Hi, we have an order from a university robotics lab for a two-legged walking carrier: a pair of powered legs that walk with a load on top. For now that is a 100 kg test weight, later a rider. It's one machine a year at most. They want to place each foot where they like and at any angle while the load stays level: leg out sideways by 20°, foot turned out by 40°, and the knee bending 110° both forward and backward, since they compare gaits. It must stand on one leg for 5 seconds with the full load, walk for half an hour at a time, and survive landings at 2 g. They also need to measure how the floor pushes on each foot, in every direction.

It works indoors on a dry, flat floor. Standing straight, it must stay under 2.2 m high, and under 1.3 m wide with everything that hangs off it. Without the load, keep it under 300 kg. The test weight has four M8 bolts on a 300 x 176 mm rectangle, and the gantry's slings take two M16 eyes. The lab supplies 72 V DC at up to 250 A through a tether. People will stand close, so there must be a stop on the machine and one in the hand, and when the power goes it has to stay up, not fold.

This is a premium machine. Function comes before price, but don't spend on anything that only pays back over a series. We're a prototype builder with the usual welding, printing, turning, sheet, milling and tube work in house, and outside firms for castings, forgings, moulding, extrusion, gears, grinding, heat treatment and electronics.

# The design

**Standing on one leg**

A foot that goes anywhere at any angle needs six axes, so there are twelve in all. I carry 230 kg as the specified mass, but my tally by link comes to about 264 kg: 64 for the pelvis with its electronics and about 100 per leg. I size the joints on the heavier figure, 364 kg with the load.

The worst case is hip roll on one leg. Load and pelvis (164 kg) hang half the leg spacing inboard of the hip, and the free leg hangs the full spacing away. At 350 mm that is 9.81 × (164 × 0.175 + 100 × 0.35) = 625 Nm, and I estimate up to 750 Nm over the postures of a step. Each further 10 mm of spacing would add 18 Nm. Each foot is 278 mm wide over its side pads, so 350 leaves 72 mm between them.

At the knee, with a 40° bend, the joint stands 450 × sin 20° = 154 mm ahead of the line from hip to ankle. If all 306 kg above it stood over the ankle, the knee would hold 462 Nm. Standing, the ankles can't be asked for more than tips the foot: 364 × 9.81 × 0.183 = 653 Nm in pitch at the rear pad's edge, and 475 Nm in roll at the side pad's, 133 mm out.

**One motor, one gear size**

I use the same frameless motor twelve times, Ø150 × 30, which gives 2.5 Nm continuously and 6.3 Nm for minutes. Planetary gearheads are cheaper, but 5 arcminutes of backlash at the hip is 1.3 mm at the ankle, 900 mm below. I choose strain wave cup sets of size 45, Ø155. Where motor and gear lie in line, they fill a drum of Ø166.

At hip roll a 120:1 gear alone gives 6.3 × 120 × 0.70 = 529 Nm at peak, which fails. A 160:1 gear gives 655 Nm, short of 750. So a 3:1 planetary stage goes inside the drum, ahead of the 120:1 gear: 2.5 × 360 × 0.68 = about 610 Nm continuous, with the peak limited to the gear's 1070. The price is speed, 80°/s. The knee gets the same stage and gear. With 80:1 it would turn at 120°/s, but peak at 918 Nm, short of the 924 of a 2 g landing on a bend of 40°. The brief names no pace, and at 80°/s a bend of 60° and back takes 1.5 s. Ankle roll takes 160:1 (655 Nm peak), hip yaw 100:1 (440).

At the pitch axes a motor in line with its gear would reach over 280 mm out from the leg's middle. I put it beside the gear with a toothed belt, 30 to 48 teeth, and the cover ends at 205, with only a cable arm at the ankle out to 232. The belt also turns 100:1 into 160:1, for 660 to 680 Nm at peak. The ankle's motor sits just under the knee, where it is cheaper to swing than at the ankle; two belts in two planes, with a countershaft, bring its torque down.

Every axis has a brake that closes without power. Behind the 3:1 stages it is a 3 Nm one: 3 × 360 = 1080 Nm holds the hip. An 8 Nm brake there could put 2880 Nm on an output flange whose eight M12 screws grip 8 × 53 kN × 27 mm × 0.126 = 1440 Nm.

**Crossing axes and the shape of the leg**

Stacking roll and pitch at hip and ankle would add a drum's diameter at each, 332 mm in all. With the same leg length the machine would stand 2247 mm high, over the limit. So the axes cross: the roll drive lies fore and aft in a block with two trunnions, and the pitch joint forks round it. A crossed roller bearing locates each output, and a floating ball bearing carries the fork's other side. At the hip these two stand 188 mm apart, so 1070 Nm of roll puts 5.7 kN on the smaller one, plus up to 1.6 kN of weight, against its static rating of 14 kN.

The forks must close sideways over finished drives. The thigh is therefore two cheeks on a web, located by dowels; the second dowel stands in a slot, so its distance needn't be exact. The shank is one block that holds two motors. For the forward bend I scoop the thigh's front edge where the shank's motor lands.

For one machine, a casting or forging would need tooling that never pays back. The legs' structure is milled or turned from 7075, which also leads heat out of the bonded stators. That asks for corner radii a cutter can leave, and for bearing seats that can be reached in one set-up.

**Landing without a soft sole**

A thick rubber sole would soften landings, but the machine would sway on it in stance. Instead each foot has four flaps on parallel links, which hang 12 mm below the sole and land first against hydraulic dampers with 13 mm of stroke. Then the stiff sole takes over.

Four three-axis load cells between ankle and sole give force and moment in every direction. With the whole weight on one corner of the toe's pad, 178 mm ahead of the cells' middle and 92 mm aside, the worst cell carries 893 + 3311 + 2347 N = 6.6 kN, and 13.1 in a landing at 2 g. A push along the floor of half that landing's load adds 3571 N × 108 mm / 140 mm = 2.8 kN. That makes 15.9 kN, too much for 10 kN cells, so I take 20 kN ones.

**Deck, cage and cables**

The deck is milled from 6061 plate with both yaw gears' seats in it. A welded frame would have to be bored after welding anyway. On it stands a welded 6061 tube cage round twelve drivers in two folded sheet racks, with the power unit and computer between them. Two 30 mm square tubes on top take the load. Each bolt brings 245 N at 147 mm from the post, so 36 Nm on a drilled section of 1490 mm³ is 24 MPa, or 48 at 2 g. Plates at the tubes' ends have the M16 holes. Lifting everything bends each tube most at the load's bolts: 893 N × 251 mm less 647 N × 147 mm is 129 Nm, or 87 MPa.

Cables hang in loops outside the legs, gripped at both ends of every moving loop, so that no pull reaches a plug. Motors, strain wave gears, bearings, brakes, dampers, load cells and drivers are bought. Belt covers and cable saddles are printed in PA12.

Each motor is built in and wired on the bench. The ankle goes together first, then the shank closes round it and the thigh round shank and hip. The deck is hung up, the yokes are screwed on and the legs slide in from behind. For service, a 24 V lead at a motor's plug frees its brake.

**Against the brief**

- Load of 100 kg on four M8 at 300 × 176: met. The later rider isn't provided for: a seat, a restraint and protection in a fall have to be worked out before anyone gets on.
- Height: met, 1915 mm standing, about 1930 when hung with the flaps down, without the eyes.
- Width: met, about 1.11 m over the cable loops; the bumper alone is 882.
- Mass: met as drawn, on the 264 kg tally. That leaves 36 for the larger gears and the stops called for below, and whether they fit in it isn't shown until they are sized; to be weighed.
- Leg out sideways 25°, or 20° with the sole flat, and foot turned out 45°: met. Knee: met, 130° either way, and up to 120° with sole and deck level, where the ankle reaches its 60°.
- One leg for 5 s: met by calculation, 750 Nm against 1070 at the hip and 462 against 1070 at the knee. The hip's exceeds its continuous 610, and so does the knee's beyond a bend of 53°, so long stances and deep bends on one leg are out.
- Half an hour's walking: to be tested. I estimate 530 Nm RMS at hip roll against 610. Sensors in the windings stop the machine at 140 °C.
- Landing at 2 g: missed on one leg by calculation, and to be tested. On one leg the hip roll would need 2 × 625 = 1250 Nm, more than its 1070, so it may give way for a moment. In a step's worst posture it needs 2 × 750 = 1500 Nm, and a reserve because the 750 is an estimate. That takes a larger gear with stronger output screws in a wider drum, and a higher ratio, since the motor's 6.3 × 360 × 0.68 = 1542 leaves hardly any; their sizes have to be worked out. A knee bent by 40° holds, with 2 × 462 = 924 Nm against 1070, but beyond 46° it may give way too, so the controller must land on less, or the knee gets the larger gear as well. The ankles hold only while the landing's force passes within 655 Nm / 7142 N = 92 mm of their axes, and the pads reach out to 183. Either the controller keeps to that, or the ankles need more torque; this has to be settled before release.
- Foot forces: met by calculation, in stance and in a 2 g landing on one corner, with 15.9 kN of the cells' 20. They resolve less than 10 kN cells would.
- Supply: met, 12 × 1200 W / 72 V = 200 A, and 10 A for brakes and electronics. All motors can't peak at once.
- Two stops, and standing without power: a button on the power unit opens the contactors and drops all brakes. The second stop is a bought hand-held button with two NC contacts. It is wired to the plug for the tether's socket, and I deliver both with the machine; without them the safety relay doesn't close. To be tested on the gantry, since locked joints can't catch a fall in mid-step. So whenever it walks, the gantry must travel along with its slings on, short enough to hold it up; their jerk on the top tubes has to be worked out. The model that follows doesn't have the hand-held stop with its plug, the larger hip gears, the limit switches and the hard stops that I call for yet. They, the sum for the slings and the choice still open at knees and ankles hold up its release.
- M16 eyes and dry floor: met. The eyes replace the bolts that fill the end plates' holes. The machine is not weatherproof.
- Cost: not costed.

My main trade-off is that none of the twelve axes has a hard stop. The controller ends each range, and if it fails, the brakes hold only once a stop is pressed. Each axis therefore needs limit switches that drop the brakes through the stop circuit, and hard stops behind them, to be sized for its peak torque and speed. Both must lie beyond the angles that the brief asks for. At ankle roll the inner cheek leaves room for that, since it ends 66 mm below the axis: with 78 the bracket would be 2 mm from it at 20°, and now it has 5 mm at 25°.

design.py (build123d, millimetres) builds the pieces and their assembly, and ends with product, the parts list, where each made piece names the folder of its shop programs. Part 1 of 5:

FILE: design.py
"""Two-legged carrier"core": twelve strain wave axes under a deck and a cage."""
import cmath
import math
from collections import defaultdict
from functools import cache
from itertools import accumulate

from build123d import *


# Skeleton. In a leg's pieces x runs outward from the leg's middle, y backward and z up.
LEG_X, LINK, ANKLE_Z = 175, 450, 280
KNEE_Z, HIP_Z = ANKLE_Z + LINK, ANKLE_Z + 2 * LINK
LEAD = 0.5  # lead-in chamfer of bores and spigots
BLEND = 10.5  # inside corners that the 20 mm cutter leaves

# Gear, a cup set of size 45. Along a drive z = 0 is the circular spline's seat, the output lies below and the motor above.
SPLINE_D, SPLINE_W, CUP_D = 155, 19, 114.3
SPLINE_SEAT = SPLINE_D + 0.06  # it slides in, and is centred by running the gear before the case screws are tightened
CUP_BOTTOM, CUP_BOSS_TOP, CUP_BOSS_D, PILOT_D, PILOT_TOP = -31.3, -21.7, 72, 32, -14
WAVE_FACE, WAVE_TOP, WAVE_HUB_D, CUP_ROOM_D = 18.7, 26, 42, 120  # hub and sun stand 1.5 off the bulkhead
CASE_PCD, CASE_SCREWS, OUTPUT_PCD, OUTPUT_SCREWS, OUTPUT_M = 140, 12, 54, 8, 12  # the cup set's own bolting: 8 x M12, class 12.9, hold 1440 N m
ROLLER_BORE, ROLLER_D, ROLLER_LOW, ROLLER_TOP = 80, 120, -50.3, -34.3  # crossed roller bearing
SEAL_BORE, SEAL_D, SEAL_W, GEAR_FACE = 90, 110, 5, -56
SEAL_FOOT, SEAL_SLEEVE_BORE, SEAL_SLEEVE_L = -57, ROLLER_BORE + 0.05, 6.7  # the lip runs on a hardened sleeve
O_RING_BORE, O_RING_CORD, O_RING_DEPTH = 125, 1.5, 1.15  # on both faces of the circular spline, squeezed 23 %
O_RING_D = O_RING_BORE + 2 * O_RING_CORD
LINK_FACE, HUB_FACE, NUT_T, WASHER_T = -58, -60, 12, 6
WASHER_SEAT, WASHER_ROOM_D = -65, 78  # a steel ring spreads the output screws' 8 x 53 kN over the link, at 200 MPa
HUB_DOWEL_PCD, HUB_DOWEL_IN, HUB_HOLLOW = 68, 11, (25, 26)
CASE_HEAD, SPLINE_LIP = -19, 3
SHIM_BORE, SHIM_T, SHIM_SOLD = 100, 0.6, 0.8  # peeled to the measured gap and NIP more, 0.55 to 0.78, so that the circular spline clamps sleeve and outer ring
SLEEVE_SEAT, SLEEVE_STEP, SLEEVE_BORE = 124, -32.8, 119  # the flexing cup needs a case of 119 inside
JOURNAL_TOP, NIP = ROLLER_TOP - 3, 0.03  # the thrust disc's lip is finished to the measured inner ring, and clamps it by NIP

# Planetary stage, 3 to 1, between motor and gear of hip roll and knee. The wave generator is its carrier.
MODULE, SUN_TEETH, PLANET_TEETH, PLANETS, BACKLASH = 1, 40, 20, 3, 0.04  # backlash off each wheel's teeth
ANNULUS_TEETH, ORBIT_R = SUN_TEETH + 2 * PLANET_TEETH, MODULE * (SUN_TEETH + PLANET_TEETH) / 2
STAGE_RATIO = 1 + ANNULUS_TEETH / SUN_TEETH
SUN_LOW, PLANET_LOW, PLANET_W, PLANET_PIN_D, PLANET_PIN_L = 19.2, 19.7, 6, 6, 20
PLANET_BALL_D, PLANET_BALL_W = 13, 5  # bearings 686
CARRIER_BORE, CARRIER_BALL_D, CARRIER_BALL, CARRIER_BALL_W = 30, 42, 6, 7  # bearing 6806
ANNULUS_D, ANNULUS_W, ANNULUS_PCD, ANNULUS_PILOT, ANNULUS_HEAD = 106, 8, 95, 3, 4.2

# Motor, brake and encoder, along the same z.
DRUM_D, STATOR_D, ROTOR_D, ROTOR_BORE = 166, 150, 84, 28
STATOR_SEAT, WINDING_D, STATOR_PIN = STATOR_D + 0.2, 138, (-72.5, 0)  # a bond line of 0.1 for hot-cured epoxy; a spring pin takes the torque as well
WEB_FACE, BELT_FACE, MOTOR_FLOOR, STACK_LOW, STACK, MOUTH = 27.5, 25, 39, 44, 30, 81
JOURNAL_D, BALL_D, BALL_W, BALL_LIP_D, FRONT_BALL, REAR_BALL = 25, 37, 7, 32, 32, 75  # bearings 6805
SHAFT_D, SHAFT_END, CLIP_D, CLIP_T = 19, 113, 18, 1.2  # groove to DIN 471
KEY_W, KEY_L, KEY_SUNK, KEYWAY = 6, 12, 3.5, 2.8  # DIN 6885
WAVE_KEY, BRAKE_KEY = 14, 96
SHIELD_LOW, SHIELD_RIM, SHIELD_TOP, SHIELD_PCD, SHIELD_SCREWS = 79, 84, 87, 158, 8
LEAD_HOLE_R, LEAD_HOLE_TURN, LEAD_HOLE_D = 50.5, 35, 10
BRAKE_D, BRAKE_L, BRAKE_PCD = 90, 28, 80
MOUNT_H, ENCODER_W, ENCODER_T = 6, 36, 1
ENCODER_HOLES, ENCODER_PLUG = [(-14, -14), (14, 14)], (17, 0, 2.5)
THERMO_PLUG, THERMO_D = (-6, 17, 1.5), 1.6  # the plug and the twisted pair of the winding's PT1000
ROD_D, ROD_END, BUSH_Z, MAGNET_TOP = 6, 117, 107, 120  # both magnets stand clear of the steel shaft
SUPPORT_BORE, SUPPORT_D, SUPPORT_W, SUPPORT_LIP_D, KNEE_SUPPORT, NOSE_SUPPORT = 120, 136, 8, 130, 91, 130
PIN_BORE, PIN_BEARING_D, PIN_LOW, PIN_TOP = 55, 80, 83.5, 96.5  # inboard pitch bearing 6911: C0 is 14 kN, and the hip roll's peak puts 7.3 kN on it
PIN_SHOULDER_D, PIN_LIP_D, PIN_END = 61, 74, 95

# Plugs, on the brake's back. They lie flat and along its rim, so that the cables leave round the motor's axis. Sizes of Powerpole 45 housings.
POLE, POLE_L, POLE_LAP, PLUG_X, PLUG_MOUTH = 8, 24.6, 8.2, 36, 8
HOLDER_WALL, HOLDER_ROOF, EAR_T, EAR_SCREWS = 2, 26.5, 3, [(23, -9), (23, 9)]
LEAD_R, TIE_TURN, FINGER_W, FINGER_LOW = 34, 26, 12, 21  # the cables' bend from the plugs on, and the finger to which they are tied
PHASE_D, SUPPLY_D, SIGNAL_D, LEAD_D, SOCKET_DEPTH = 11, 10, 8, 4, 5
FINGER_SEATS = (0, 8), (4, 19), (-2, 17), (3.8, 14.6)  # phase cable, brake lead, encoder cable, and a pitch axis's second encoder lead

# Where each drive's z = 0 lies in its link.
ROLL_Y, PITCH_X, KNEE_X = 30, 140, -15
HIP_MOTOR, HIP_MOTOR_X = (0, -188), 165
ANKLE_MOTOR, ANKLE_MOTOR_X = (-18, -168), 73
COUNTER_Z, COUNTER_LOW, COUNTER_TOP = 158, 104, 160  # countershaft above the ankle, and the outer faces of its bearings
COUNTER_BALL_D, COUNTER_BALL_W, COUNTER_BOSS_D = 47, 12, 58  # bearings 6005

# Belts, HTD 5M. An idler's y gives its belt's length.
BELT_PITCH, BELT_W, BELT_BACK, SMALL_TEETH, LARGE_TEETH = 5, 15, 1.2, 30, 48
PULLEY_W, SMALL_NOSE, LARGE_NOSE, OUTER_BELT_X, INNER_BELT_X = 19, 13, 5, 183, 91
INPUT_BALL, INPUT_BALL_W, COVER_RIM = 28, 10, 23
IDLER_D, IDLER_BORE, IDLER_W, IDLER_POST, IDLER_THROW, IDLER_HEX = 32, 20, 16, 35, 4, 21
HIP_IDLER, UPPER_IDLER, LOWER_IDLER = (21, -100), (9.6, -235), (23.1, 100)
HIP_BELT, UPPER_BELT, LOWER_BELT = 580, 410, 520
COVER_WALL, COVER_X, COVER_STEP_X = 3, 202, 110  # a cover stands on its rim, 3.5 off the shafts' ends
THIGH_COVER_R, SHANK_COVER_R, MOTOR_COVER_R, COUNTER_COVER_R = 55, 50, 45, 46  # the shank's cover has a radius 5 smaller, for the printer's 380
THIGH_COVER_SCREWS, COVER_SEAM_Z = [(-14, -92), (-14, -120)], -157
COVER_TAB_W, COVER_TAB_L, COVER_TAB_H, COVER_STUD_D, THIGH_STUD_X, SHANK_STUD_X = 16, 22, 2.5, 5.5, 188, 82
ARM_AT, ARM_W, ARM_X, ARM_TIE_X = (-39, -41), 14, (175, 232), 215  # cable arm on the shank's cover, about the ankle
ARM_SEATS = (4, 5.5), (2.6, 12.8), (-5.5, 4), (-3.6, 11.7)  # phase cable, brake lead, encoder cable and the foot's cable
UPPER_COVER_SCREW, LOWER_COVER_SCREW = (-44, -232), (-12, 116)

# Bearing seats. The roller bearing locates a joint; the ball bearing across the fork floats on its inner ring.
PIN_SEAT, JOURNAL_SEAT = PIN_BEARING_D - 0.02, JOURNAL_D + 0.01  # pressed
BALL_SEAT, COUNTER_SEAT, SUPPORT_SEAT, IDLER_SEAT = BALL_D + 0.03, COUNTER_BALL_D + 0.03, SUPPORT_D + 0.07, IDLER_BORE - 0.03  # slid in or bonded
COLLAR_SEAT, PIN_JOURNAL, FLOAT, END_PLAY = SUPPORT_BORE - 0.05, PIN_BORE - 0.05, 0.3, 0.2  # floating

# Cross, yoke and bracket, about the point where roll and pitch axes meet.
CROSS_OUT, CROSS_IN, MAGNET_X = PITCH_X + SEAL_FOOT, 81, 97
RING_D, RING_BORE, RING_T, RING_PCD, RING_SCREWS, RING_FRONT, RING_BACK = 160, 118, 4, 148, 8, -108, -94
BASE_NEAR, BASE_FAR, YOKE_W, BRACKET_W, NECK_D, NECK_LOW = 102, 142, 100, 124, 130, 122
BACK_Y, BACK_T = ROLL_Y - LINK_FACE, 18
BACK_SCREWS, BACK_END, BACK_END_T = [(x, z) for x in (-38, 38) for z in (112, 132)], 100, 12  # M12, class 12.9
BACK_DOWELS, BACK_DOWEL_D, BACK_DOWEL_L, BACK_BOSS = [(-17, 122), (17, 122)], 12, 28, 28  # hardened
BACK_DOWEL_PRESS, BACK_DOWEL_SLIP = BACK_DOWEL_D - 0.03, BACK_DOWEL_D + 0.03  # reamed tight in yoke and bracket, and to slide in the back plate
SWEEP_R, TAB_R = 140, 91  # the room in which the front ring swings; the tab under the hip's ring

# Thigh, about the hip; shank, about the knee; ankle cheeks, about the ankle.
WEB_X, INNER_X, INNER_FORK_X, OUTER_X, GEAR_BOSS_D = 73, 98, 83.5, 100, 132
THIGH_HALF, HIP_R, KNEE_IN_R, KNEE_OUT_R = 80, 80, 72, 78
SCOOP, SCOOP_R, CROTCH_Z, CROTCH_R = (-125, -323), 100, -15, 118  # the scoop makes room for the shank's motor
WEB_SCREWS = [(-70, -126), (70, -126), (-4, -300), (34, -298), (1, -338)]
WEB_DOWELS, DOWEL_D, DOWEL_L = [(72, -111), (14, -319)], 8, 16
DOWEL_SLIP, DOWEL_POSITION = DOWEL_D + 0.03, 0.025  # a dowel slides in a link's socket or a slot; the zone for a pair of round holes
DOWEL_SLOT_L, DOWEL_SLOT_DEPTH = DOWEL_D + 1, DOWEL_L / 2 + 0.5  # a cheek's second dowel stands in a slot
WEB_HEAD_X = 85  # seat of the cheeks' screws
PAD_SCREWS, PAD_Z, PAD_T = [(-25, 0), (25, 0)], -144, 5
CAP_D, CAP_PCD, CAP_PILOT = 105, 90, 1
SHANK_IN, SHANK_OUT, SHANK_HALF, TONGUE_X, TONGUE_TOP = 60, 48, 78, 38, 175
ANKLE_IN_R, ANKLE_IN_Z = 66, 100  # the inner ankle cheek's lower end, and where it reaches full width; the bracket clears it by 5 at a roll of 25 degrees
FORK_BOLTS = [(y, z) for y in (-66, 66) for z in (136, 160)]
FORK_DOWELS, FORK_HEAD_X = [(-66, 148), (66, 148)], 48
SHOULDER_Z, SLOT_HALF, SLOT_LOW = 145, 40, 130
STOP_SCREWS, STOP_Z = [(-20, 0), (20, 0)], -302
KNEE_RIB_D, KNEE_RIB_R, KNEE_RIB_X = 12, 81, 15
FOOT_CLIP_Z, CLIP_BAND, CLIP_WIDE, CLIP_EYE = -101, 1.2, 10, 12  # P-clip of the foot's cable, on the ankle bracket

# Cable saddles: how many phase cables, brake leads and signal cables each squeezes on to its link.
SADDLES = {"Cable saddle": (4, 4, 5), "Knee saddle": (3, 3, 4), "Shank saddle": (2, 2, 3), "Deck saddle": (1, 1, 1)}
SADDLE_W, SADDLE_WALL, SADDLE_RIB, SADDLE_FOOT, SADDLE_EAR, SQUEEZE = 14, 3, 2, 5, 7.5, 0.4
WEB_SADDLE_Z, CHEEK_SADDLE, SHANK_SADDLE, SHANK_SADDLE_TURN = -140, (39, -358), (5, -302), 30  # all lie outside the fold of the knee


def saddle_seats(name):
    """For each kind of cable its diameter and the (x, height) of each one: side by side, and in two layers from three on."""
    columns = [count if count < 3 else math.ceil(count / 2) for count in SADDLES[name]]
    sizes, groups = (PHASE_D, LEAD_D, SIGNAL_D), []
    left = -SADDLE_RIB - sum(d * n for d, n in zip(sizes, columns)) / 2
    for d, count, n in zip(sizes, SADDLES[name], columns):
        shift, rise = (0.5, math.sqrt(0.75)) if count % 2 else (0, 1)
        groups.append((d, [(left + d * (k + 0.5), d / 2) for k in range(n)] + [(left + d * (k + 0.5 + shift), d * (0.5 + rise)) for k in range(count - n)]))
        left += d * n + SADDLE_RIB
    return groups


def saddle_screws(name):
    reach = PHASE_D / 2 - saddle_seats(name)[0][1][0][0] + SADDLE_EAR
    return [(-reach, 0), (reach, 0)]


# Foot. In a flap x runs outward from its ribbed face and z up from the floor.
SOLE_L, SOLE_W, SOLE_PAD, SOLE_TOP, FOOT_Y = 300, 210, 4, 30, 5
CELL_D, CELL_H, CELLS = 45, 60, [(x, y) for x in (-35, 35) for y in (-48, 48)]
CELL_Z, CELL_SOCKET_Z = ANKLE_Z - BASE_FAR - CELL_H, 42
CELL_PINS, CELL_PIN_D, CELL_PIN_L = [(11, 0), (-8, 8)], 4, 4  # at both ends: a cell fits one way only
FLAP_GAP, FLAP_HALF, FLAP_TOP, BAR_L, BAR_TOP = 22, 52, 100, 190, 35
FLAP_PIVOT, FLAP_ZS, EYE_R = -10, (51, 88), 9
LINK_SPAN, LINK_RISE = 34, 20  # the links swing from this angle to about level, so that the flap moves along its dampers' rods
FRAME_PIVOT = FLAP_PIVOT - LINK_SPAN * math.cos(math.radians(LINK_RISE))
FRAME_ZS = [z - LINK_SPAN * math.sin(math.radians(LINK_RISE)) for z in FLAP_ZS]
ARM_IN, ARM_OUT, LUG_IN, LUG_OUT, BRACKET_BACK, LUG_FRONT = 52.3, 67.8, 68.1, 83.6, -64, -23
HOLDER_T, HOLDER_TIP = 9, -4
HOLDER_SCREWS = [(x, y) for x in (-57, -30) for y in (-75, 75)]  # class 12.9, 12 kN of preload; a front one takes 0.9 of the flap's load, 6.3 kN in a landing at 2 g
DAMPER_D, DAMPER_L, DAMPER_NOSE, DAMPER_STROKE, DAMPER_LEAN = 16, 55, 9, 13, 10
TAPER_D, TAPER_WALL, TAPER_H, LOCK_NUT_H = 22, 2.5, 5, 2.8  # collar and nut that lock a damper
SIDE_DAMPER_Y, ANVIL_W, ANVIL_L, ANVIL_HIT = 30, 24, 9, 4.5
SIDE_ANVIL, END_ANVIL = (-15, 93), (-19, 57)  # where each anvil's face begins; it falls inward, square to the rod
DROP = FRAME_ZS[0] - SOLE_TOP, -FRAME_PIVOT - FLAP_GAP
FLAP_SWING = LINK_RISE + math.degrees(math.atan2(*DROP) - math.asin(EYE_R / math.hypot(*DROP)))  # the lower link lands on the sole's edge

# Deck and cage.
DECK_LOW, DECK_TOP, DECK_X, DECK_FRONT, DECK_REAR, DECK_PLATE = 1340, 1399, 320, -257, 185, 8
YAW_Z = DECK_LOW - GEAR_FACE
BOX_X, BOX_FRONT, BOX_REAR, DECK_RIB, DECK_SKIN = 275, -215, 135, 8, 5
BELLY_T, BELLY_SCREWS = 2, [(x, y) for x in (-245, -80, 80, 245) for y in (BOX_FRONT + 4, BOX_REAR - 4)]
DECK_SADDLES = [(x, BOX_FRONT + 4) for x in (-LEG_X, LEG_X)]
BELLY_HOLES = BELLY_SCREWS + [(x + dx, y) for x, y in DECK_SADDLES for dx, dy in saddle_screws("Deck saddle")]
BUMPER_D, BUMPER_WALL, BUMPER_R, BUMPER_X, BUMPER_Z, BUMPER_SCREW_X = 32, 2, 120, 425, 1378, 232
DECK_MID, BUMPER_HALF = (DECK_FRONT + DECK_REAR) / 2, (DECK_REAR - DECK_FRONT + BUMPER_D) / 2
SLEEVE_D = 12
BUNG_D, BUNG_L, TIE_MOUNT_W = 19, 8, 19
DECK_TIE_MOUNTS, WING_TIE_MOUNTS = [(x, 1351) for x in (-205, 81, 205)], {1: (351, -106), -1: (-344, 132)}
WING_T, WING_SCREWS, WING_BOLT_Y, WING_HOLE, WING_HOLE_D = 2, [(308, -105), (308, 105)], 45, (365, 125), 40
GROMMET_BORE, GROMMET_D, GROMMET_LIP = 32, 48, 2.2
POST_D, POST_WALL, POST_X, POST_YS, POST_TOP, PLUG_RIM = 35, 2, 297, (-192, 130), 1865, 4
CAGE_Y, CAGE_HALF = sum(POST_YS) / 2, (POST_YS[1] - POST_YS[0]) / 2
HOOP_D, HOOP_WALL, HOOP_R, HOOP_SPLAY, HOOP_START = 20, 2, 45, 26, 2
HOOP_ZS, HOOP_LEG, TOP_HOOP_Z, TOP_HOOP_LEG = (1452, 1569, 1712), 104, 1808, 58
PEG_D, PEG_WALL, PEG_TOP, PEG_FLANGE, PEG_CAP = 28, 1.5, 1853, 8, 3
PEGS = [(x, y) for x in (-184, 184) for y in (-236, 160)]
RAIL_W, RAIL_T, BAR_W, BAR_WALL, BAR_X, BAR_Y, END_PLATE_X, END_PLATE_W = 45, 15, 30, 2, 433, 88, 401, 64
LOAD_X = 150  # holes for four M8 bolts that hold the load
SPACER_D, SPACER_L = 14, BAR_W - 2 * BAR_WALL - 0.2
TIE_REACH, TIE_Y, SIGNAL_R, BUNDLE_R = 55, 52, 11, 13  # the bundles are tied on the second hoop: on its front leg, and on its side
SHEET, BEND_R = 2, 2
RACK_IN, RACK_OUT, RACK_FRONT, RACK_REAR, RACK_TOP, RACK_FOOT = 105, 305, -133, 25, 1770, 28
RACK_SCREW_X, RACK_FEET, LEG_W = 285, [(135, -149), (255, -149)], 50
DRIVER_L, DRIVER_T, DRIVER_H, DRIVER_SCREW_Z = 215, 50, 115, 50
DRIVER_YS, DRIVER_ZS = (-106, -54, -2), (1584, 1705)
ROOF_POSTS, ROOF_H = [(x, y) for x in (122, 218) for y in (DRIVER_YS[0], DRIVER_YS[2])], 60
UNIT_W, UNIT_FRONT, POWER_D, POWER_H, COMPUTER_D, COMPUTER_H = 170, 25, 150, 190, 70, 195
POWER_SCREWS, COMPUTER_SCREWS = [(x, y) for x in (-60, 60) for y in (20, 135)], [(-60, 80), (60, 80)]
TETHER_D, TETHER_Z = 36, 60
SUPPLY_SOCKETS = [(y, z) for z in (86, 116) for y in (60, 85, 110)]  # on each side of the power unit
LOGIC_SOCKETS, FEED_SOCKET, EARTH_SOCKET, EARTH_STUD = [(-40, 156), (64, 156)], (-68, 110), (125, 16), (140, 150)
COMPUTER_SOCKETS = (37, 36), (-68, 36)  # CAN in its side, 24 V in its back
STOP_BUTTON_Y, IMU_Y, IMU_SCREWS = 122, -70, [(-22, 0), (22, 0)]
HUB_W, HUB_H, HUB_T, HUB_Z, HUB_GAP = 200, 180, 1.6, 1692, 10
HUB_HOLES = [(x, y) for x in (-78, 78) for y in (-83, 0, 83)]
HUB_COLUMNS, HUB_ROWS = (12, 35, 58), (62, 36, -24, -50)  # on each side: six joints above, their six drivers below
HUB_FOOT_PLUG, HUB_BOTTOM_PLUGS = (81, 62), [(x, -76) for x in (-40, 0, 36, 62)]  # 24 V, inertial unit, computer, stop circuit

# Metric screws: pitch, clearance hole, head across, key.
THREAD = {3: (0.5, 3.4, 5.5, 2.5), 4: (0.7, 4.5, 7, 3), 5: (0.8, 5.5, 8.5, 4), 6: (1, 6.6, 10, 5), 8: (1.25, 9, 13, 6), 10: (1.5, 11, 16, 8), 12: (1.75, 13.5, 18, 10)}
UP, DOWN = (Align.CENTER, Align.CENTER, Align.MIN), (Align.CENTER, Align.CENTER, Align.MAX)
CUT = Mode.SUBTRACT


def frame(origin, z=(0, 0, 1), x=(1, 0, 0)):
    return Plane(origin, x_dir=x, z_dir=z).location


def above(z):
    """A face at height z that looks up."""
    return Pos(0, 0, z)


def below(z):
    """A face at height z that looks down; x stays, y turns round."""
    return frame((0, 0, z), (0, 0, -1))


def bolt_circle(pcd, count, start=None):
    start = 180 / count if start is None else start
    return [(pcd / 2 * math.cos(a), pcd / 2 * math.sin(a)) for a in (math.radians(start + 360 * k / count) for k in range(count))]


CASE, OUTPUT = bolt_circle(CASE_PCD, CASE_SCREWS), bolt_circle(OUTPUT_PCD, OUTPUT_SCREWS)
SHIELD, BRAKE = bolt_circle(SHIELD_PCD, SHIELD_SCREWS), bolt_circle(BRAKE_PCD, 3, 60)
RING, CAP = bolt_circle(RING_PCD, RING_SCREWS), bolt_circle(CAP_PCD, 4)
ANNULUS, ORBIT = bolt_circle(ANNULUS_PCD, 4), bolt_circle(2 * ORBIT_R, PLANETS, 0)
HUB_DOWELS, LEAD_HOLES = bolt_circle(HUB_DOWEL_PCD, 2, 90), [bolt_circle(2 * LEAD_HOLE_R, 1, way * LEAD_HOLE_TURN)[0] for way in (1, -1)]
OUTPUT_HOLE, CELL_PIN_HOLES = THREAD[OUTPUT_M][1], [(x + dx, y + dy) for x, y in CELLS for dx, dy in CELL_PINS]


def outboard(x, spot=(0, 0)):
    """A face of a leg's piece that looks outward; its own x and y are the leg's y and z."""
    return frame((x, *spot), (1, 0, 0), (0, 1, 0))


def inboard(x, spot=(0, 0)):
    """A face that looks inward; spots on it pass through turned_round()."""
    return frame((x, *spot), (-1, 0, 0), (0, 1, 0))


def turned_round(spots):
    return [(a, -b) for a, b in spots]


def facing_front(y, z=0):
    """A face that looks forward; its own x and y are x and z."""
    return frame((0, y, z), (0, -1, 0))


def facing_back(y, z=0):
    return frame((0, y, z), (0, 1, 0))


def turned(points, at=Location(), mode=Mode.ADD):
    """Revolves a section of (diameter, z) corners; a third number chamfers its corner."""
    spots, corners = [Vector(p[0] / 2, p[1]) for p in points], []
    for k, (point, spot) in enumerate(zip(points, spots)):
        beside = spots[k - 1], spots[(k + 1) % len(spots)]
        corners += [spot + (other - spot).normalized() * point[2] for other in beside] if len(point) > 2 else [spot]
    with BuildSketch(Plane(at * Plane.XZ.location)) as section:
        Polygon(*corners, align=None)
    revolve(section.sketch, Axis(at), mode=mode)


def slab(shape, low, high, plane=Plane.XY, mode=Mode.ADD):
    extrude(plane.offset(low) * shape, high - low, dir=plane.z_dir, mode=mode)


def disc(diameter, centre=(0, 0)):
    with BuildSketch() as shape:
        with Locations(centre):
            Circle(diameter / 2)
    return shape.sketch


def outline(*corners):
    """A polygon; a third number rounds its corner."""
    with BuildSketch() as shape:
        Polygon(*[c[:2] for c in corners], align=None)
        for x, y, radius in (c for c in corners if len(c) > 2):
            fillet(shape.vertices().sort_by_distance((x, y, 0))[0], radius)
    return shape.sketch


def oblong(x0, x1, y0, y1, radius=None):
    return outline(*[(x, y, radius) if radius else (x, y) for x, y in ((x0, y0), (x1, y0), (x1, y1), (x0, y1))])


def tangents(circles):
    """For circles (x, y, r) in anticlockwise order, hollow ones with r < 0: the direction in which a taut line arrives at each, and leaves it."""
    ways = [math.atan2(b[1] - a[1], b[0] - a[0]) - math.asin((b[2] - a[2]) / math.dist(a[:2], b[:2])) for a, b in zip(circles, circles[1:] + circles[:1])]
    return [(ways[k - 1], ways[k - 1] + math.copysign((math.copysign(1, c[2]) * (ways[k] - ways[k - 1]) + 1e-9) % math.tau, c[2])) for k, c in enumerate(circles)]


def touch(circle, way):
    return Vector(circle[0] + circle[2] * math.sin(way), circle[1] - circle[2] * math.cos(way))


def wrap(*circles):
    """The shape inside a taut line round circles (x, y, r); r = 0 is a sharp corner."""
    turns = tangents(circles)
    with BuildSketch() as shape:
        with BuildLine():
            for k, (circle, (arrive, leave)) in enumerate(zip(circles, turns)):
                Line(touch(circles[k - 1], arrive), touch(circle, arrive))
                if circle[2]:
                    ThreePointArc(touch(circle, arrive), touch(circle, (arrive + leave) / 2), touch(circle, leave))
        make_face()
    return shape.sketch


def blended(*shapes, less=(), radius=BLEND, pocket=False):
    """Shapes joined, with the cutter's radius in each inside corner; of a pocket, in each outside corner."""
    with BuildSketch() as shape:
        for piece in shapes:
            add(piece)
        for piece in less:
            add(piece, mode=CUT)
        corners = []
        for face in shape.faces():
            for vertex in face.vertices():
                spot = Vector(vertex)
                ways = [e % 0 if (e @ 0 - spot).length < 1e-4 else -(e % 1) for e in face.edges() if any((e @ t - spot).length < 1e-4 for t in (0, 1))]
                if len(ways) == 2 and (middle := ways[0] + ways[1]).length > 0.02 and face.is_inside(spot + middle.normalized() * 0.1) == pocket:
                    corners.append(spot)
        for spot in corners:
            fillet(shape.vertices().sort_by_distance(spot)[0], radius)
    return shape.sketch


def drill(face, spots, *steps):
    """Holes into a face, each step a (diameter, depth)."""
    with Locations(*[face * Pos(*spot) for spot in spots]):
        for diameter, depth in steps:
            Cylinder(diameter / 2, depth, align=DOWN, mode=CUT)


def tap(face, spots, size, engaged):
    """Blind threads for screws that go in so far: the tap runs on past the screw, and the drill past the tap."""
    pitch = THREAD[size][0]
    extra = math.ceil(3.2 * pitch) / 2
    drill(face, spots, (size, engaged + extra), (round(size - pitch + 0.01, 1), engaged + 2 * extra))


def counterbore(face, spots, size, head, through):
    drill(face, spots, (THREAD[size][2] + 1, head), (THREAD[size][1], through))


def dowel_holes(face, spots, diameter=DOWEL_D, engaged=DOWEL_L / 2):
    drill(face, spots, (diameter, engaged + 0.5), (round(diameter - 0.2, 1), engaged + 1.5))


def hole_and_slot(face, spots):
    """The first dowel's hole locates a cheek. The second one's slot points at it and only clocks the cheek, so their distance may be 0.5 off."""
    (x0, y0), (x1, y1) = spots
    dowel_holes(face, spots[:1])
    with BuildSketch() as slot:
        with Locations((x1, y1)):
            SlotOverall(DOWEL_SLOT_L, DOWEL_SLIP, rotation=math.degrees(math.atan2(y1 - y0, x1 - x0)))
    slab(slot.sketch, -DOWEL_SLOT_DEPTH, 0, Plane(face), CUT)


def sockets(face, spots, diameter):
    """Recesses for round plugs, each with a key."""
    for spot in spots:
        slab(disc(diameter) - oblong(0.35 * diameter, diameter, -0.8, 0.8), -SOCKET_DEPTH, 1, Plane(face * Pos(*spot)), CUT)


def involute(teeth, root, tip, thickness):
    """A wheel with 20 degree teeth between two radii, so thick on the pitch circle. One tooth points along x."""
    pitch, pressure = MODULE * teeth / 2, math.radians(20)
    base = pitch * math.cos(pressure)

    def spot(radius, tooth, side):
        roll = math.acos(min(1, base / radius))
        turn = tooth * math.tau / teeth + side * (thickness / pitch / 2 + math.tan(pressure) - pressure - math.tan(roll) + roll)
        return radius * math.cos(turn), radius * math.sin(turn)

    foot = max(root, base)
    with BuildSketch() as wheel:
        with BuildLine():
            for k in range(teeth):
                for side in (-1, 1):
                    ThreePointArc(*[spot(radius, k, side) for radius in (foot, (foot + pitch) / 2 if foot > root else pitch, tip)])
                    if foot > root:
                        Line(spot(root, k, side), spot(foot, k, side))
                RadiusArc(spot(tip, k, -1), spot(tip, k, 1), -tip)
                RadiusArc(spot(root, k, 1), spot(root, k + 1, -1), -root)
        make_face()
    return wheel.sketch


def spur(teeth):
    return involute(teeth, MODULE * (teeth / 2 - 1.25), MODULE * (teeth / 2 + 1), MODULE * math.pi / 2 - BACKLASH)


# Features that every drive repeats.
def gear_seat(at, lip=True):
    """Seats of output seal, crossed roller bearing, sleeve and O-ring; with lip, also the circular spline's pilot."""
    top = [(SPLINE_SEAT, 0), (SPLINE_SEAT, SPLINE_LIP, LEAD), (SPLINE_D + 2, SPLINE_LIP), (0, SPLINE_LIP + 1)] if lip else [(0, 1)]
    turned([(0, GEAR_FACE - 1), (SEAL_D + 4, GEAR_FACE), (SEAL_D, GEAR_FACE, LEAD), (SEAL_D, ROLLER_LOW), (ROLLER_D, ROLLER_LOW), (ROLLER_D, SLEEVE_STEP, LEAD), (SLEEVE_SEAT, SLEEVE_STEP),
            (SLEEVE_SEAT, -O_RING_DEPTH, LEAD), (O_RING_D, -O_RING_DEPTH), (O_RING_D, 0), *top], at, CUT)


def motor_seat(at):
    """The stator's bore, shoulder and pin, a lightened bulkhead with the front bearing's seat, and the threads for the end shield."""
    turned([(0, BELT_FACE - 1), (BALL_LIP_D, BELT_FACE - 1), (BALL_LIP_D, FRONT_BALL), (BALL_SEAT, FRONT_BALL), (BALL_SEAT, MOTOR_FLOOR, LEAD), (52, MOTOR_FLOOR), (52, 33), (124, 33), (124, MOTOR_FLOOR),
            (WINDING_D + 2, MOTOR_FLOOR), (WINDING_D + 2, STACK_LOW), (STATOR_SEAT, STACK_LOW), (STATOR_SEAT, MOUTH, LEAD), (STATOR_SEAT + 2, MOUTH), (0, MOUTH + 1)], at, CUT)
    drill(at * above(STACK_LOW), [STATOR_PIN], (3, 5))
    tap(at * above(MOUTH), SHIELD, 4, 9)


def spline_seat(at, mouth, staged=False):
    """The bore that centres the circular spline on a motor, its O-ring's seat, and the threads for the case screws; staged, also the ring gear's pilot and threads."""
    step, pilot = WEB_FACE - ANNULUS_PILOT, ANNULUS_D + 0.02
    floor = [(CUP_ROOM_D, step), (pilot, step, LEAD), (pilot, WEB_FACE)] if staged else [(CUP_ROOM_D, WEB_FACE)]
    turned([(0, mouth - 1), (SPLINE_D + 2, mouth), (SPLINE_SEAT, mouth, LEAD), (SPLINE_SEAT, SPLINE_W), (O_RING_D, SPLINE_W), (O_RING_D, SPLINE_W + O_RING_DEPTH),
            (CUP_ROOM_D, SPLINE_W + O_RING_DEPTH), *floor, (BALL_LIP_D, WEB_FACE, LEAD), (BALL_LIP_D, WEB_FACE + 1), (0, WEB_FACE + 1)], at, CUT)
    tap(at * below(SPLINE_W), CASE, 8, 12)
    if staged:
        drill(at * below(WEB_FACE), ANNULUS, (4, MOTOR_FLOOR - WEB_FACE))


def output_journal(at):
    """The seat of seal sleeve and bearing, and the flexspline's pilot. The seat is shorter than the ring, and the thrust disc's spigot fills the rest."""
    turned([(0, SEAL_FOOT), (ROLLER_BORE, SEAL_FOOT), (ROLLER_BORE, JOURNAL_TOP, LEAD), (PILOT_D - 0.03, JOURNAL_TOP), (PILOT_D - 0.03, PILOT_TOP, LEAD), (0, PILOT_TOP)], at)


def hub_socket(at, thickness):
    """Where a link takes an output hub: a pilot and two dowel holes, and outside the washer ring's seat."""
    turned([(0, HUB_FACE), (SEAL_BORE + 0.05, HUB_FACE), (SEAL_BORE + 0.05, LINK_FACE, LEAD), (SEAL_BORE + 3, LINK_FACE), (0, LINK_FACE + 1)], at, CUT)
    slab(disc(WASHER_ROOM_D) - disc(PILOT_D - 0.1), LINK_FACE - thickness, WASHER_SEAT, Plane(at), CUT)
    drill(at * above(HUB_FACE), OUTPUT, (OUTPUT_HOLE, HUB_FACE - WASHER_SEAT))
    drill(at * above(HUB_FACE), HUB_DOWELS, (DOWEL_SLIP, HUB_FACE - WASHER_SEAT))


def support_seat(at, bore, lip, depth, through):
    """A thin bearing's seat in the face at, and the lip behind it."""
    turned([(0, 1), (bore + 3, 0), (bore, 0, LEAD), (bore, -depth), (lip, -depth), (lip, -through), (0, -through)], at, CUT)


def key_seat(z):
    with BuildSketch() as slot:
        SlotOverall(KEY_L, KEY_W, rotation=90)
    slab(Pos(0, z) * slot.sketch, SHAFT_D / 2 - KEY_SUNK, SHAFT_D / 2, Plane.YZ, CUT)


def keyed_bore(low, high):
    turned([(0, low), (SHAFT_D + 0.8, low), (SHAFT_D, low + 0.4), (SHAFT_D, high - 0.4), (SHAFT_D + 0.8, high), (0, high)], mode=CUT)
    slab(oblong(0, SHAFT_D / 2 + KEYWAY, -KEY_W / 2, KEY_W / 2), low, high, mode=CUT)


def clip_end(z, way):
    """Corners of a shaft's end beyond a hub's face at z, from the tip inward, with the circlip's groove."""
    return [(0, z + 3 * way), (SHAFT_D, z + 3 * way, LEAD), (SHAFT_D, z + 1.3 * way), (CLIP_D, z + 1.3 * way), (CLIP_D, z), (SHAFT_D, z)]


def motor_journals(shoulder):
    """Corners of a motor shaft from the gear's or pulley's shoulder to the encoder's end."""
    return [(SHAFT_D, shoulder), (JOURNAL_SEAT, shoulder, LEAD), (JOURNAL_SEAT, MOTOR_FLOOR), (28, MOTOR_FLOOR), (28, STACK_LOW - 3), (34, STACK_LOW - 3, LEAD), (34, STACK_LOW), (ROTOR_BORE - 0.04, STACK_LOW),
            (ROTOR_BORE - 0.04, REAR_BALL, LEAD), (JOURNAL_SEAT, REAR_BALL), (JOURNAL_SEAT, SHIELD_TOP + 1, LEAD), (SHAFT_D, SHIELD_TOP + 1), (SHAFT_D, SHAFT_END, LEAD), (0, SHAFT_END)]


MOTOR_PULLEY = HIP_MOTOR_X - OUTER_BELT_X + SMALL_NOSE  # the small pulley's nose on a belt motor
SMALL_L, LARGE_L = SMALL_NOSE + PULLEY_W / 2, LARGE_NOSE + PULLEY_W / 2
BELT_SHAFT_BORE, BELT_SHAFT_L = 8, SHAFT_END - MOTOR_PULLEY + SMALL_L + 3  # bored for lightness
INPUT_PULLEY, COUNTER_PULLEY = INPUT_BALL + INPUT_BALL_W, OUTER_BELT_X - SMALL_NOSE


# Pieces of the drives.
@cache
def make_gear_housing():
    """It has play in its seat: the gear is run slowly to centre it, and then its screws are tightened."""
    with BuildPart() as housing:
        turned([(0, GEAR_FACE), (146, GEAR_FACE, 1), (146, CASE_HEAD), (SPLINE_D - 0.1, CASE_HEAD, LEAD), (SPLINE_D - 0.1, 0, LEAD), (0, 0)])
        gear_seat(Location(), lip=False)
        drill(below(GEAR_FACE), CASE, (14, CASE_HEAD - GEAR_FACE), (9, -GEAR_FACE))  # flutes for the screws' heads
    return housing.part


@cache
def make_yaw_housing():
    with BuildPart() as housing:
        turned([(0, SPLINE_W - SPLINE_LIP), (DRUM_D, SPLINE_W - SPLINE_LIP, 1), (DRUM_D, MOUTH, LEAD), (0, MOUTH)])
        motor_seat(Location())
        spline_seat(Location(), SPLINE_W - SPLINE_LIP)
    return housing.part


@cache
def make_output_hub():
    with BuildPart() as hub:
        turned([(0, HUB_FACE), (SEAL_BORE, HUB_FACE, LEAD), (SEAL_BORE, SEAL_FOOT), (0, SEAL_FOOT)])
        output_journal(Location())
        drill(above(JOURNAL_TOP), OUTPUT, (OUTPUT_HOLE, JOURNAL_TOP - HUB_FACE))
        dowel_holes(below(HUB_FACE), HUB_DOWELS, engaged=HUB_DOWEL_IN)
        drill(below(HUB_FACE), [(0, 0)], HUB_HOLLOW)
        tap(above(PILOT_TOP), [(0, 0)], 4, 7)  # sensor rod
    return hub.part


@cache
def make_seal_sleeve():
    """The output seal's lip runs on it, and the roller bearing's inner ring stands on it. Hardened, and ground without feed"""
    with BuildPart() as sleeve:
        turned([(SEAL_SLEEVE_BORE, 0, LEAD), (SEAL_BORE, 0), (SEAL_BORE, SEAL_SLEEVE_L, LEAD), (SEAL_SLEEVE_BORE, SEAL_SLEEVE_L)])
    return sleeve.part


@cache
def make_bearing_sleeve():
    foot, step = ROLLER_TOP + SHIM_T, SLEEVE_STEP + 0.5
    with BuildPart() as sleeve:
        turned([(106, foot), (ROLLER_D - 0.1, foot, LEAD), (ROLLER_D - 0.1, step), (SLEEVE_SEAT - 0.1, step, LEAD), (SLEEVE_SEAT - 0.1, 0), (SLEEVE_BORE, 0), (SLEEVE_BORE, -25.8), (108, CUP_BOTTOM), (106, CUP_BOTTOM)])
    return sleeve.part


@cache
def make_thrust_disc():
    """Its spigot passes the torque to the hub, and its lip clamps the roller bearing's inner ring."""
    spigot, lip = ROLLER_BORE - 0.05, ROLLER_TOP - NIP
    with BuildPart() as ring:
        turned([(PILOT_D, JOURNAL_TOP, LEAD), (spigot, JOURNAL_TOP, LEAD), (spigot, lip), (SEAL_BORE, lip), (SEAL_BORE, CUP_BOTTOM), (PILOT_D, CUP_BOTTOM)])
        drill(above(CUP_BOTTOM), OUTPUT, (OUTPUT_HOLE, CUP_BOTTOM - JOURNAL_TOP))
    return ring.part


def clamp_ring(bore, holes, thickness):
    top = CUP_BOSS_TOP + thickness
    with BuildPart() as ring:
        turned([(bore, CUP_BOSS_TOP, LEAD), (CUP_BOSS_D, CUP_BOSS_TOP, LEAD), (CUP_BOSS_D, top, LEAD), (bore, top)])
        drill(above(top), OUTPUT, (holes, thickness))
    return ring.part


@cache
def make_nut_ring():
    """Pressed on the hub's spigot and tapped M12: the link's screws pass through hub and flexspline into it."""
    return clamp_ring(PILOT_D - 0.11, OUTPUT_M, NUT_T)


@cache
def make_washer_ring():
    return clamp_ring(PILOT_D, OUTPUT_HOLE, WASHER_T)


@cache
def make_sun_gear():
    """Keyed on the motor shaft; its hub carries the wave generator's bearing"""
    hub, shoulder = CARRIER_BORE - 0.03, CARRIER_BALL + CARRIER_BALL_W
    with BuildPart() as sun:
        turned([(0, 0), (hub, 0, LEAD), (hub, shoulder), (33, shoulder), (33, SUN_LOW), (0, SUN_LOW)])
        slab(spur(SUN_TEETH), SUN_LOW, WAVE_TOP)
        keyed_bore(0, WAVE_TOP)
    return sun.part


@cache
def make_planet_gear():
    """Bonded on its ball bearing"""
    with BuildPart() as planet:
        slab(spur(PLANET_TEETH), 0, PLANET_W)
        drill(above(PLANET_W), [(0, 0)], (PLANET_BALL_D + 0.03, PLANET_W))
    return planet.part


def shield(support=None):
    """Closes a motor and carries its brake; a collar round the brake runs in the fork's other cheek."""
    collar = [(124, SHIELD_TOP), (124, support - FLOAT), (COLLAR_SEAT, support - FLOAT), (COLLAR_SEAT, support + SUPPORT_W - 0.3, LEAD), (112, support + SUPPORT_W - 0.3, LEAD), (112, SHIELD_TOP)] if support else []
    lip, pilot = REAR_BALL + BALL_W + END_PLAY, STATOR_SEAT - 0.05
    with BuildPart() as lid:
        turned([(BALL_LIP_D, lip), (BALL_SEAT, lip), (BALL_SEAT, REAR_BALL, LEAD), (48, REAR_BALL), (48, SHIELD_LOW), (pilot, SHIELD_LOW, LEAD), (pilot, MOUTH),
                (DRUM_D, MOUTH), (DRUM_D, SHIELD_RIM, LEAD), (148, SHIELD_RIM), (148, SHIELD_TOP, LEAD), *collar, (BALL_LIP_D, SHIELD_TOP)])
        slab(disc(142) - disc(88), SHIELD_LOW, SHIELD_LOW + 4, mode=CUT)  # lightening
        drill(above(SHIELD_RIM), SHIELD, (4.5, SHIELD_RIM - MOUTH))
        drill(above(SHIELD_TOP), BRAKE, (4, SHIELD_TOP - SHIELD_LOW))
        drill(above(SHIELD_TOP), LEAD_HOLES, (LEAD_HOLE_D, SHIELD_TOP - SHIELD_LOW))  # the winding's tails pass the one under the motor socket, and their contacts click into it
    return lid.part


@cache
def make_end_shield():
    return shield()


@cache
def make_knee_shield():
    return shield(KNEE_SUPPORT)


@cache
def make_roll_nose():
    return shield(NOSE_SUPPORT)


@cache
def make_motor_shaft():
    """The input seal's track is induction-hardened and plunge ground"""
    with BuildPart() as shaft:
        turned(clip_end(0, -1) + motor_journals(WAVE_TOP))
        drill(above(SHAFT_END), [(0, 0)], (8, SHAFT_END - BUSH_Z), (7.8, SHAFT_END + 3))
        key_seat(WAVE_KEY)
        key_seat(BRAKE_KEY)
    return shaft.part


@cache
def make_belt_motor_shaft():
    with BuildPart() as shaft:
        turned(clip_end(MOTOR_PULLEY - SMALL_L, -1) + motor_journals(MOTOR_PULLEY))
        drill(above(SHAFT_END), [(0, 0)], (BELT_SHAFT_BORE, BELT_SHAFT_L))
        key_seat(MOTOR_PULLEY - SMALL_NOSE)
        key_seat(BRAKE_KEY)
    return shaft.part


@cache
def make_input_shaft():
    with BuildPart() as shaft:
        turned(clip_end(0, -1) + [(SHAFT_D, WAVE_TOP), (28, WAVE_TOP), (28, INPUT_BALL), (JOURNAL_SEAT, INPUT_BALL), (JOURNAL_SEAT, INPUT_PULLEY - 0.2, LEAD), (SHAFT_D, INPUT_PULLEY - 0.2)]
               + clip_end(INPUT_PULLEY + LARGE_L, 1)[::-1])
        key_seat(WAVE_KEY)
        key_seat(INPUT_PULLEY + LARGE_L / 2)
    return shaft.part


@cache
def make_countershaft():
    with BuildPart() as shaft:
        turned(clip_end(COUNTER_LOW - SMALL_L, -1) + [(SHAFT_D, COUNTER_LOW), (JOURNAL_SEAT, COUNTER_LOW, LEAD), (JOURNAL_SEAT, COUNTER_LOW + COUNTER_BALL_W), (30, COUNTER_LOW + COUNTER_BALL_W),
               (30, COUNTER_TOP - COUNTER_BALL_W), (JOURNAL_SEAT, COUNTER_TOP - COUNTER_BALL_W), (JOURNAL_SEAT, COUNTER_PULLEY, LEAD), (SHAFT_D, COUNTER_PULLEY)] + clip_end(COUNTER_PULLEY + SMALL_L, 1)[::-1])
        key_seat(INNER_BELT_X)
        key_seat(OUTER_BELT_X)
    return shaft.part


@cache
def make_sensor_rod():
    """Brings the output's angle through the hollow motor shaft to the encoder board."""
    with BuildPart() as rod:
        turned([(0, PILOT_TOP - 7), (4, PILOT_TOP - 7, LEAD), (4, PILOT_TOP - 1.5), (3, PILOT_TOP - 1.5), (3, PILOT_TOP), (ROD_D, PILOT_TOP), (ROD_D, ROD_END, 0.8), (0, ROD_END)])
    return rod.part

@cache
def make_encoder_mount():
    half = ENCODER_W / 2 + 1
    with BuildPart() as mount:
        slab(oblong(-half, half, -half, half, 2), 0, MOUNT_H)
        slab(blended(oblong(-half, half, -half, half), Rot(0, 0, 45) * oblong(-32, 32, -3, 3, 2), Rot(0, 0, -45) * oblong(-32, 32, -3, 3, 2), radius=3.5), 0, 3)
        drill(above(MOUNT_H), [(0, 0)], (32, MOUNT_H))
        drill(above(MOUNT_H), ENCODER_HOLES, (3.4, MOUNT_H))
    return mount.part


@cache
def make_encoder_board():
    with BuildPart() as board:
        slab(oblong(-ENCODER_W / 2, ENCODER_W / 2, -ENCODER_W / 2, ENCODER_W / 2), 0, ENCODER_T)
        drill(above(ENCODER_T), ENCODER_HOLES, (3.2, ENCODER_T))
    return board.part


def on_bend(hand, turn):
    """A place on the bend in which the cables leave a motor's plugs: to +y for hand 1, to -y for hand -1."""
    return Pos(PLUG_X - LEAD_R, hand * PLUG_MOUTH) * Rot(0, 0, hand * turn) * Pos(LEAD_R, 0)


@cache
def make_left_plug_holder():
    """Shuts a motor's socket and plugs in, so that they can't part. The cables are tied to its finger, and no pull reaches a contact"""
    inner, outer, back, front = PLUG_X - POLE, PLUG_X + POLE, PLUG_MOUTH + POLE_LAP - 2 * POLE_L, PLUG_MOUTH
    wall, half, finger = HOLDER_WALL, FINGER_W / 2, Plane(on_bend(1, TIE_TURN) * facing_front(0))
    with BuildPart() as holder:
        slab(outline((inner - wall, back - wall, 1), (outer - 4, back - wall), (outer - 4, back + 6), (outer + wall, back + 6), (outer + wall, front + wall, 1), (inner - wall, front + wall, 1)), 0, HOLDER_ROOF)
        slab(oblong(19.5, inner - 1, -13, 13), 0, EAR_T)
        slab(oblong(-half, half, FINGER_LOW, HOLDER_ROOF, 1), -4.5, 18, finger)
        slab(oblong(-half, half, FINGER_LOW, HOLDER_ROOF + 1, 1), -4.5, -2.5, finger)  # keeps the tie on
        slab(oblong(inner - 0.2, outer + 0.2, back - 0.2, front + 0.2), 0, 3 * POLE, mode=CUT)
        slab(oblong(inner + 1.5, outer - 1.5, front, front + wall), 0, FINGER_LOW, mode=CUT)
        drill(above(EAR_T), EAR_SCREWS, (3.4, EAR_T))
    return holder.part


@cache
def make_right_plug_holder():
    return mirrored(make_left_plug_holder(), Plane.XZ)


@cache
def make_input_cover():
    rim = SPLINE_W - SPLINE_LIP
    with BuildPart() as cover:
        turned([(SPLINE_SEAT, SPLINE_W), (SPLINE_SEAT, rim, LEAD), (RING_D, rim), (RING_D, COVER_RIM, LEAD), (2 * (SHANK_COVER_R - COVER_WALL) - 1, COVER_RIM), (56, 31), (47, 31), (47, INPUT_PULLEY + 2, LEAD), (BALL_LIP_D, INPUT_PULLEY + 2),
                (BALL_LIP_D, INPUT_PULLEY), (BALL_SEAT, INPUT_PULLEY), (BALL_SEAT, INPUT_BALL, LEAD), (45, INPUT_BALL), (45, SPLINE_W + O_RING_DEPTH), (O_RING_D, SPLINE_W + O_RING_DEPTH), (O_RING_D, SPLINE_W)])
        drill(above(COVER_RIM), CASE, (9, COVER_RIM - SPLINE_W))
    return cover.part


@cache
def make_idler_post():
    """Its hole is off centre. A spanner on its hexagon turns it to tension the belt, and holds it while its screw is tightened."""
    with BuildPart() as post:
        turned([(0, 0), (25, 0, LEAD), (25, IDLER_POST), (IDLER_SEAT, IDLER_POST), (IDLER_SEAT, IDLER_POST + IDLER_W + 1, LEAD), (0, IDLER_POST + IDLER_W + 1)])
        slab(disc(30) - hexagon(IDLER_HEX), 12, IDLER_POST, mode=CUT)
        drill(above(IDLER_POST + IDLER_W + 1), [(IDLER_THROW, 0)], (9.5, 10), (5.8, IDLER_POST + IDLER_W + 1))
    return post.part


# Where the drives lie in the links of the left leg.
ROLL_DRIVE = facing_front(ROLL_Y)
PITCH_DRIVE, KNEE_DRIVE = frame((PITCH_X, 0, 0), (1, 0, 0), (0, 0, 1)), frame((KNEE_X, 0, 0), (1, 0, 0), (0, 0, 1))
HIP_MOTOR_AT, ANKLE_MOTOR_AT = frame((HIP_MOTOR_X, *HIP_MOTOR), (-1, 0, 0), (0, 0, -1)), frame((ANKLE_MOTOR_X, *ANKLE_MOTOR), (-1, 0, 0), (0, 0, 1))
WEB_SADDLE_AT, CHEEK_SADDLE_AT = facing_back(THIGH_HALF, WEB_SADDLE_Z), outboard(OUTER_X, CHEEK_SADDLE) * Rot(0, 0, 180)  # the cables run along a saddle's y
SHANK_SADDLE_AT, DECK_SADDLE_AT = Pos(SHANK_SADDLE[0], 0) * facing_back(SHANK_HALF, SHANK_SADDLE[1]) * Rot(0, 0, SHANK_SADDLE_TURN), Pos(*DECK_SADDLES[1]) * below(DECK_LOW - BELLY_T) * Rot(0, 0, 180)
ARM_TIE_AT, FOOT_CLIP_AT = Pos(ARM_TIE_X, ARM_AT[0], ARM_AT[1] + ARM_W / 2), facing_front(RING_FRONT, FOOT_CLIP_Z - CLIP_EYE) * Rot(0, 0, 90)


def mirrored(left, plane=Plane.YZ):
    with BuildPart() as right:
        add(left)
        mirror(about=plane, mode=Mode.REPLACE)
    return right.part


def cross_block(staged):
    """The roll motor's housing, with the pitch gear's trunnion on +x and the support bearing's on -x."""
    axis = Pos(0, 0, ROLL_Y)
    with BuildPart() as cross:
        slab(wrap((0, 0, DRUM_D / 2), (-CROSS_IN, 33, 0), (-CROSS_IN, -33, 0), (0, 0, DRUM_D / 2), (CROSS_OUT, -50, 0), (CROSS_OUT, 50, 0)), CASE_HEAD, MOUTH)
        output_journal(axis * PITCH_DRIVE)
        turned([(0, CROSS_IN), (PIN_SHOULDER_D, CROSS_IN), (PIN_SHOULDER_D, PIN_LOW - FLOAT), (PIN_JOURNAL, PIN_LOW - FLOAT), (PIN_JOURNAL, PIN_END, LEAD), (20, PIN_END), (20, MAGNET_X), (0, MAGNET_X)],
               axis * inboard(0))
        motor_seat(Location())
        spline_seat(Location(), CASE_HEAD, staged)
        tap(axis * PITCH_DRIVE * above(JOURNAL_TOP), OUTPUT, OUTPUT_M, 18.4)
        drill(axis * inboard(-MAGNET_X), [(0, 0)], (6.1, 3))  # encoder magnet
    return cross.part


@cache
def make_cross():
    return cross_block(staged=False)


@cache
def make_hip_cross():
    return cross_block(staged=True)


def back_seat(flip):
    """Threads for the back plate, and holes reamed undersize for its dowels."""
    tap(facing_back(BACK_Y), flip(BACK_SCREWS), 12, 18)
    dowel_holes(facing_back(BACK_Y), flip(BACK_DOWELS), BACK_DOWEL_PRESS, BACK_DOWEL_L - BACK_END_T)


def ring_seat():
    """The support bearing slides in, and the front ring keeps it there."""
    support_seat(facing_front(RING_FRONT), SUPPORT_SEAT, SUPPORT_LIP_D, SUPPORT_W, RING_BACK - RING_FRONT)
    tap(facing_front(RING_FRONT), RING, 4, 6)


@cache
def make_hip_yoke():
    half, top = YOKE_W / 2, DECK_LOW - HIP_Z + LINK_FACE - GEAR_FACE
    with BuildPart() as yoke:
        slab(blended(wrap((0, 0, RING_D / 2), (half, 82, 0), (-half, 82, 0)), oblong(-32, 32, -TAB_R, 0) & disc(2 * TAB_R), radius=5.5), -RING_BACK, -RING_FRONT, Plane.XZ)  # ring and tab
        slab(outline((RING_FRONT, 70), (RING_BACK, 70), (RING_BACK, 76, BLEND), (-62, BASE_NEAR, BLEND), (BACK_Y, BASE_NEAR), (BACK_Y, BASE_FAR), (0, BASE_FAR), (0, NECK_LOW), (-69, NECK_LOW), (RING_FRONT, 82)),
             -half, half, Plane.YZ)
        slab(blended(disc(NECK_D), oblong(-half, half, 0, BACK_Y)), NECK_LOW, BASE_FAR)
        turned([(0, BASE_FAR), (NECK_D, BASE_FAR), (NECK_D, top, 2), (0, top)])
        hub_socket(above(YAW_Z - HIP_Z) * Rot(0, 0, 90), top - BASE_NEAR)
        ring_seat()
        slab(oblong(8 - half, half - 8, -54, 52, 30), BASE_NEAR, BASE_FAR, mode=CUT)  # lightening
        back_seat(turned_round)
    return yoke.part


@cache
def make_ankle_bracket():
    half, neck, ledge = BRACKET_W / 2, YOKE_W / 2, -BASE_NEAR - 9
    with BuildPart() as bracket:
        slab(blended(wrap((0, 0, RING_D / 2), (-neck, -BASE_NEAR, 0), (neck, -BASE_NEAR, 0)), oblong(-neck, neck, ledge, -80), radius=5.5), -RING_BACK, -RING_FRONT, Plane.XZ)
        slab(outline((RING_FRONT, ledge), (BACK_Y, ledge), (BACK_Y, -BASE_NEAR), (RING_BACK, -BASE_NEAR, 16), (RING_BACK, -80), (RING_FRONT, -80)), -neck, neck, Plane.YZ)
        slab(outline((RING_FRONT, ledge), (RING_FRONT, ledge - 10), (-74, -BASE_FAR), (BACK_Y, -BASE_FAR), (BACK_Y, ledge)), -half, half, Plane.YZ)
        ring_seat()
        slab(oblong(-half + 8, half - 8, FOOT_Y - 28, FOOT_Y + 28, 12), -BASE_FAR, ledge - 5, mode=CUT)  # lightening
        for y in (-62, 38):
            slab(oblong(-12, 12, y, y + 30, 11), -BASE_FAR, ledge - 5, mode=CUT)
        counterbore(Pos(0, FOOT_Y, -BASE_NEAR), CELLS, 8, 27, BASE_FAR - BASE_NEAR)
        dowel_holes(Pos(0, FOOT_Y) * below(-BASE_FAR), turned_round(CELL_PIN_HOLES), CELL_PIN_D, CELL_PIN_L)
        tap(facing_front(RING_FRONT), [(0, FOOT_CLIP_Z)], 4, 8)
        back_seat(list)
    return bracket.part


@cache
def make_back_plate():
    """Joins a roll gear's output to yoke or bracket"""
    half = YOKE_W / 2
    with BuildPart() as plate:
        slab(wrap((0, 0, 54), (half - 4, BASE_FAR - 4, 4), (4 - half, BASE_FAR - 4, 4)), -BACK_Y - BACK_T, -BACK_Y, Plane.XZ)
        hub_socket(ROLL_DRIVE, BACK_T)
        slab(oblong(-36, 36, 56, 92, 12), -BACK_Y - BACK_T, -BACK_Y, Plane.XZ, CUT)
        for way in (1, -1):  # the screws' heads lie low; the boss between them shuts the dowels in
            slab(oblong(way * BACK_BOSS, way * YOKE_W, BACK_END, BASE_FAR + 20, 11), -BACK_Y - BACK_T, -BACK_Y - BACK_END_T, Plane.XZ, CUT)
        drill(facing_front(BACK_Y), BACK_SCREWS, (13.5, BACK_END_T))
        dowel_holes(facing_front(BACK_Y), BACK_DOWELS, BACK_DOWEL_SLIP, BACK_END_T)
    return plate.part


@cache
def make_front_ring():
    with BuildPart() as ring:
        turned([(RING_BORE, 0.5), (SUPPORT_LIP_D, 0.5), (SUPPORT_LIP_D, 0), (RING_D, 0), (RING_D, RING_T, LEAD), (RING_BORE, RING_T, LEAD)])
        with Locations(above(RING_T)), Locations(*RING):
            CounterSinkHole(4.5 / 2, 9 / 2, counter_sink_angle=90)
        drill(above(RING_T), bolt_circle(RING_PCD, RING_SCREWS, 0), (3, RING_T))
    return ring.part


def swing_room(way, rim, floor):
    """The bowl in a cheek's inside, from the face at rim down to floor, in which the front ring swings."""
    with BuildSketch(Plane.XY) as section:
        Circle(SWEEP_R)
        add(oblong(min(way * (rim - 1), way * floor), max(way * (rim - 1), way * floor), 0, SWEEP_R), mode=Mode.INTERSECT)
        fillet(section.vertices().filter_by(lambda v: v.Y > 1).sort_by(Axis.X)[-1 if way > 0 else 0], BLEND)
    revolve(section.sketch, Axis.X, mode=CUT)


def inner_pitch_seat():
    support_seat(outboard(-INNER_FORK_X), PIN_SEAT, PIN_LIP_D, PIN_TOP - INNER_FORK_X, INNER_X - INNER_FORK_X)
    tap(inboard(-INNER_X), CAP, 4, 8)


def outer_pitch_seat():
    turned([(0, GEAR_FACE), (GEAR_BOSS_D, GEAR_FACE, 1), (GEAR_BOSS_D, OUTER_X - PITCH_X), (0, OUTER_X - PITCH_X)], PITCH_DRIVE)
    turned([(0, 0), (RING_D - 1, 0), (RING_D - 1, SPLINE_LIP), (0, SPLINE_LIP)], PITCH_DRIVE)
    gear_seat(PITCH_DRIVE)
    drill(PITCH_DRIVE, CASE, (8, 19), (6.8, PITCH_X - OUTER_X))  # the case screws' holes go through
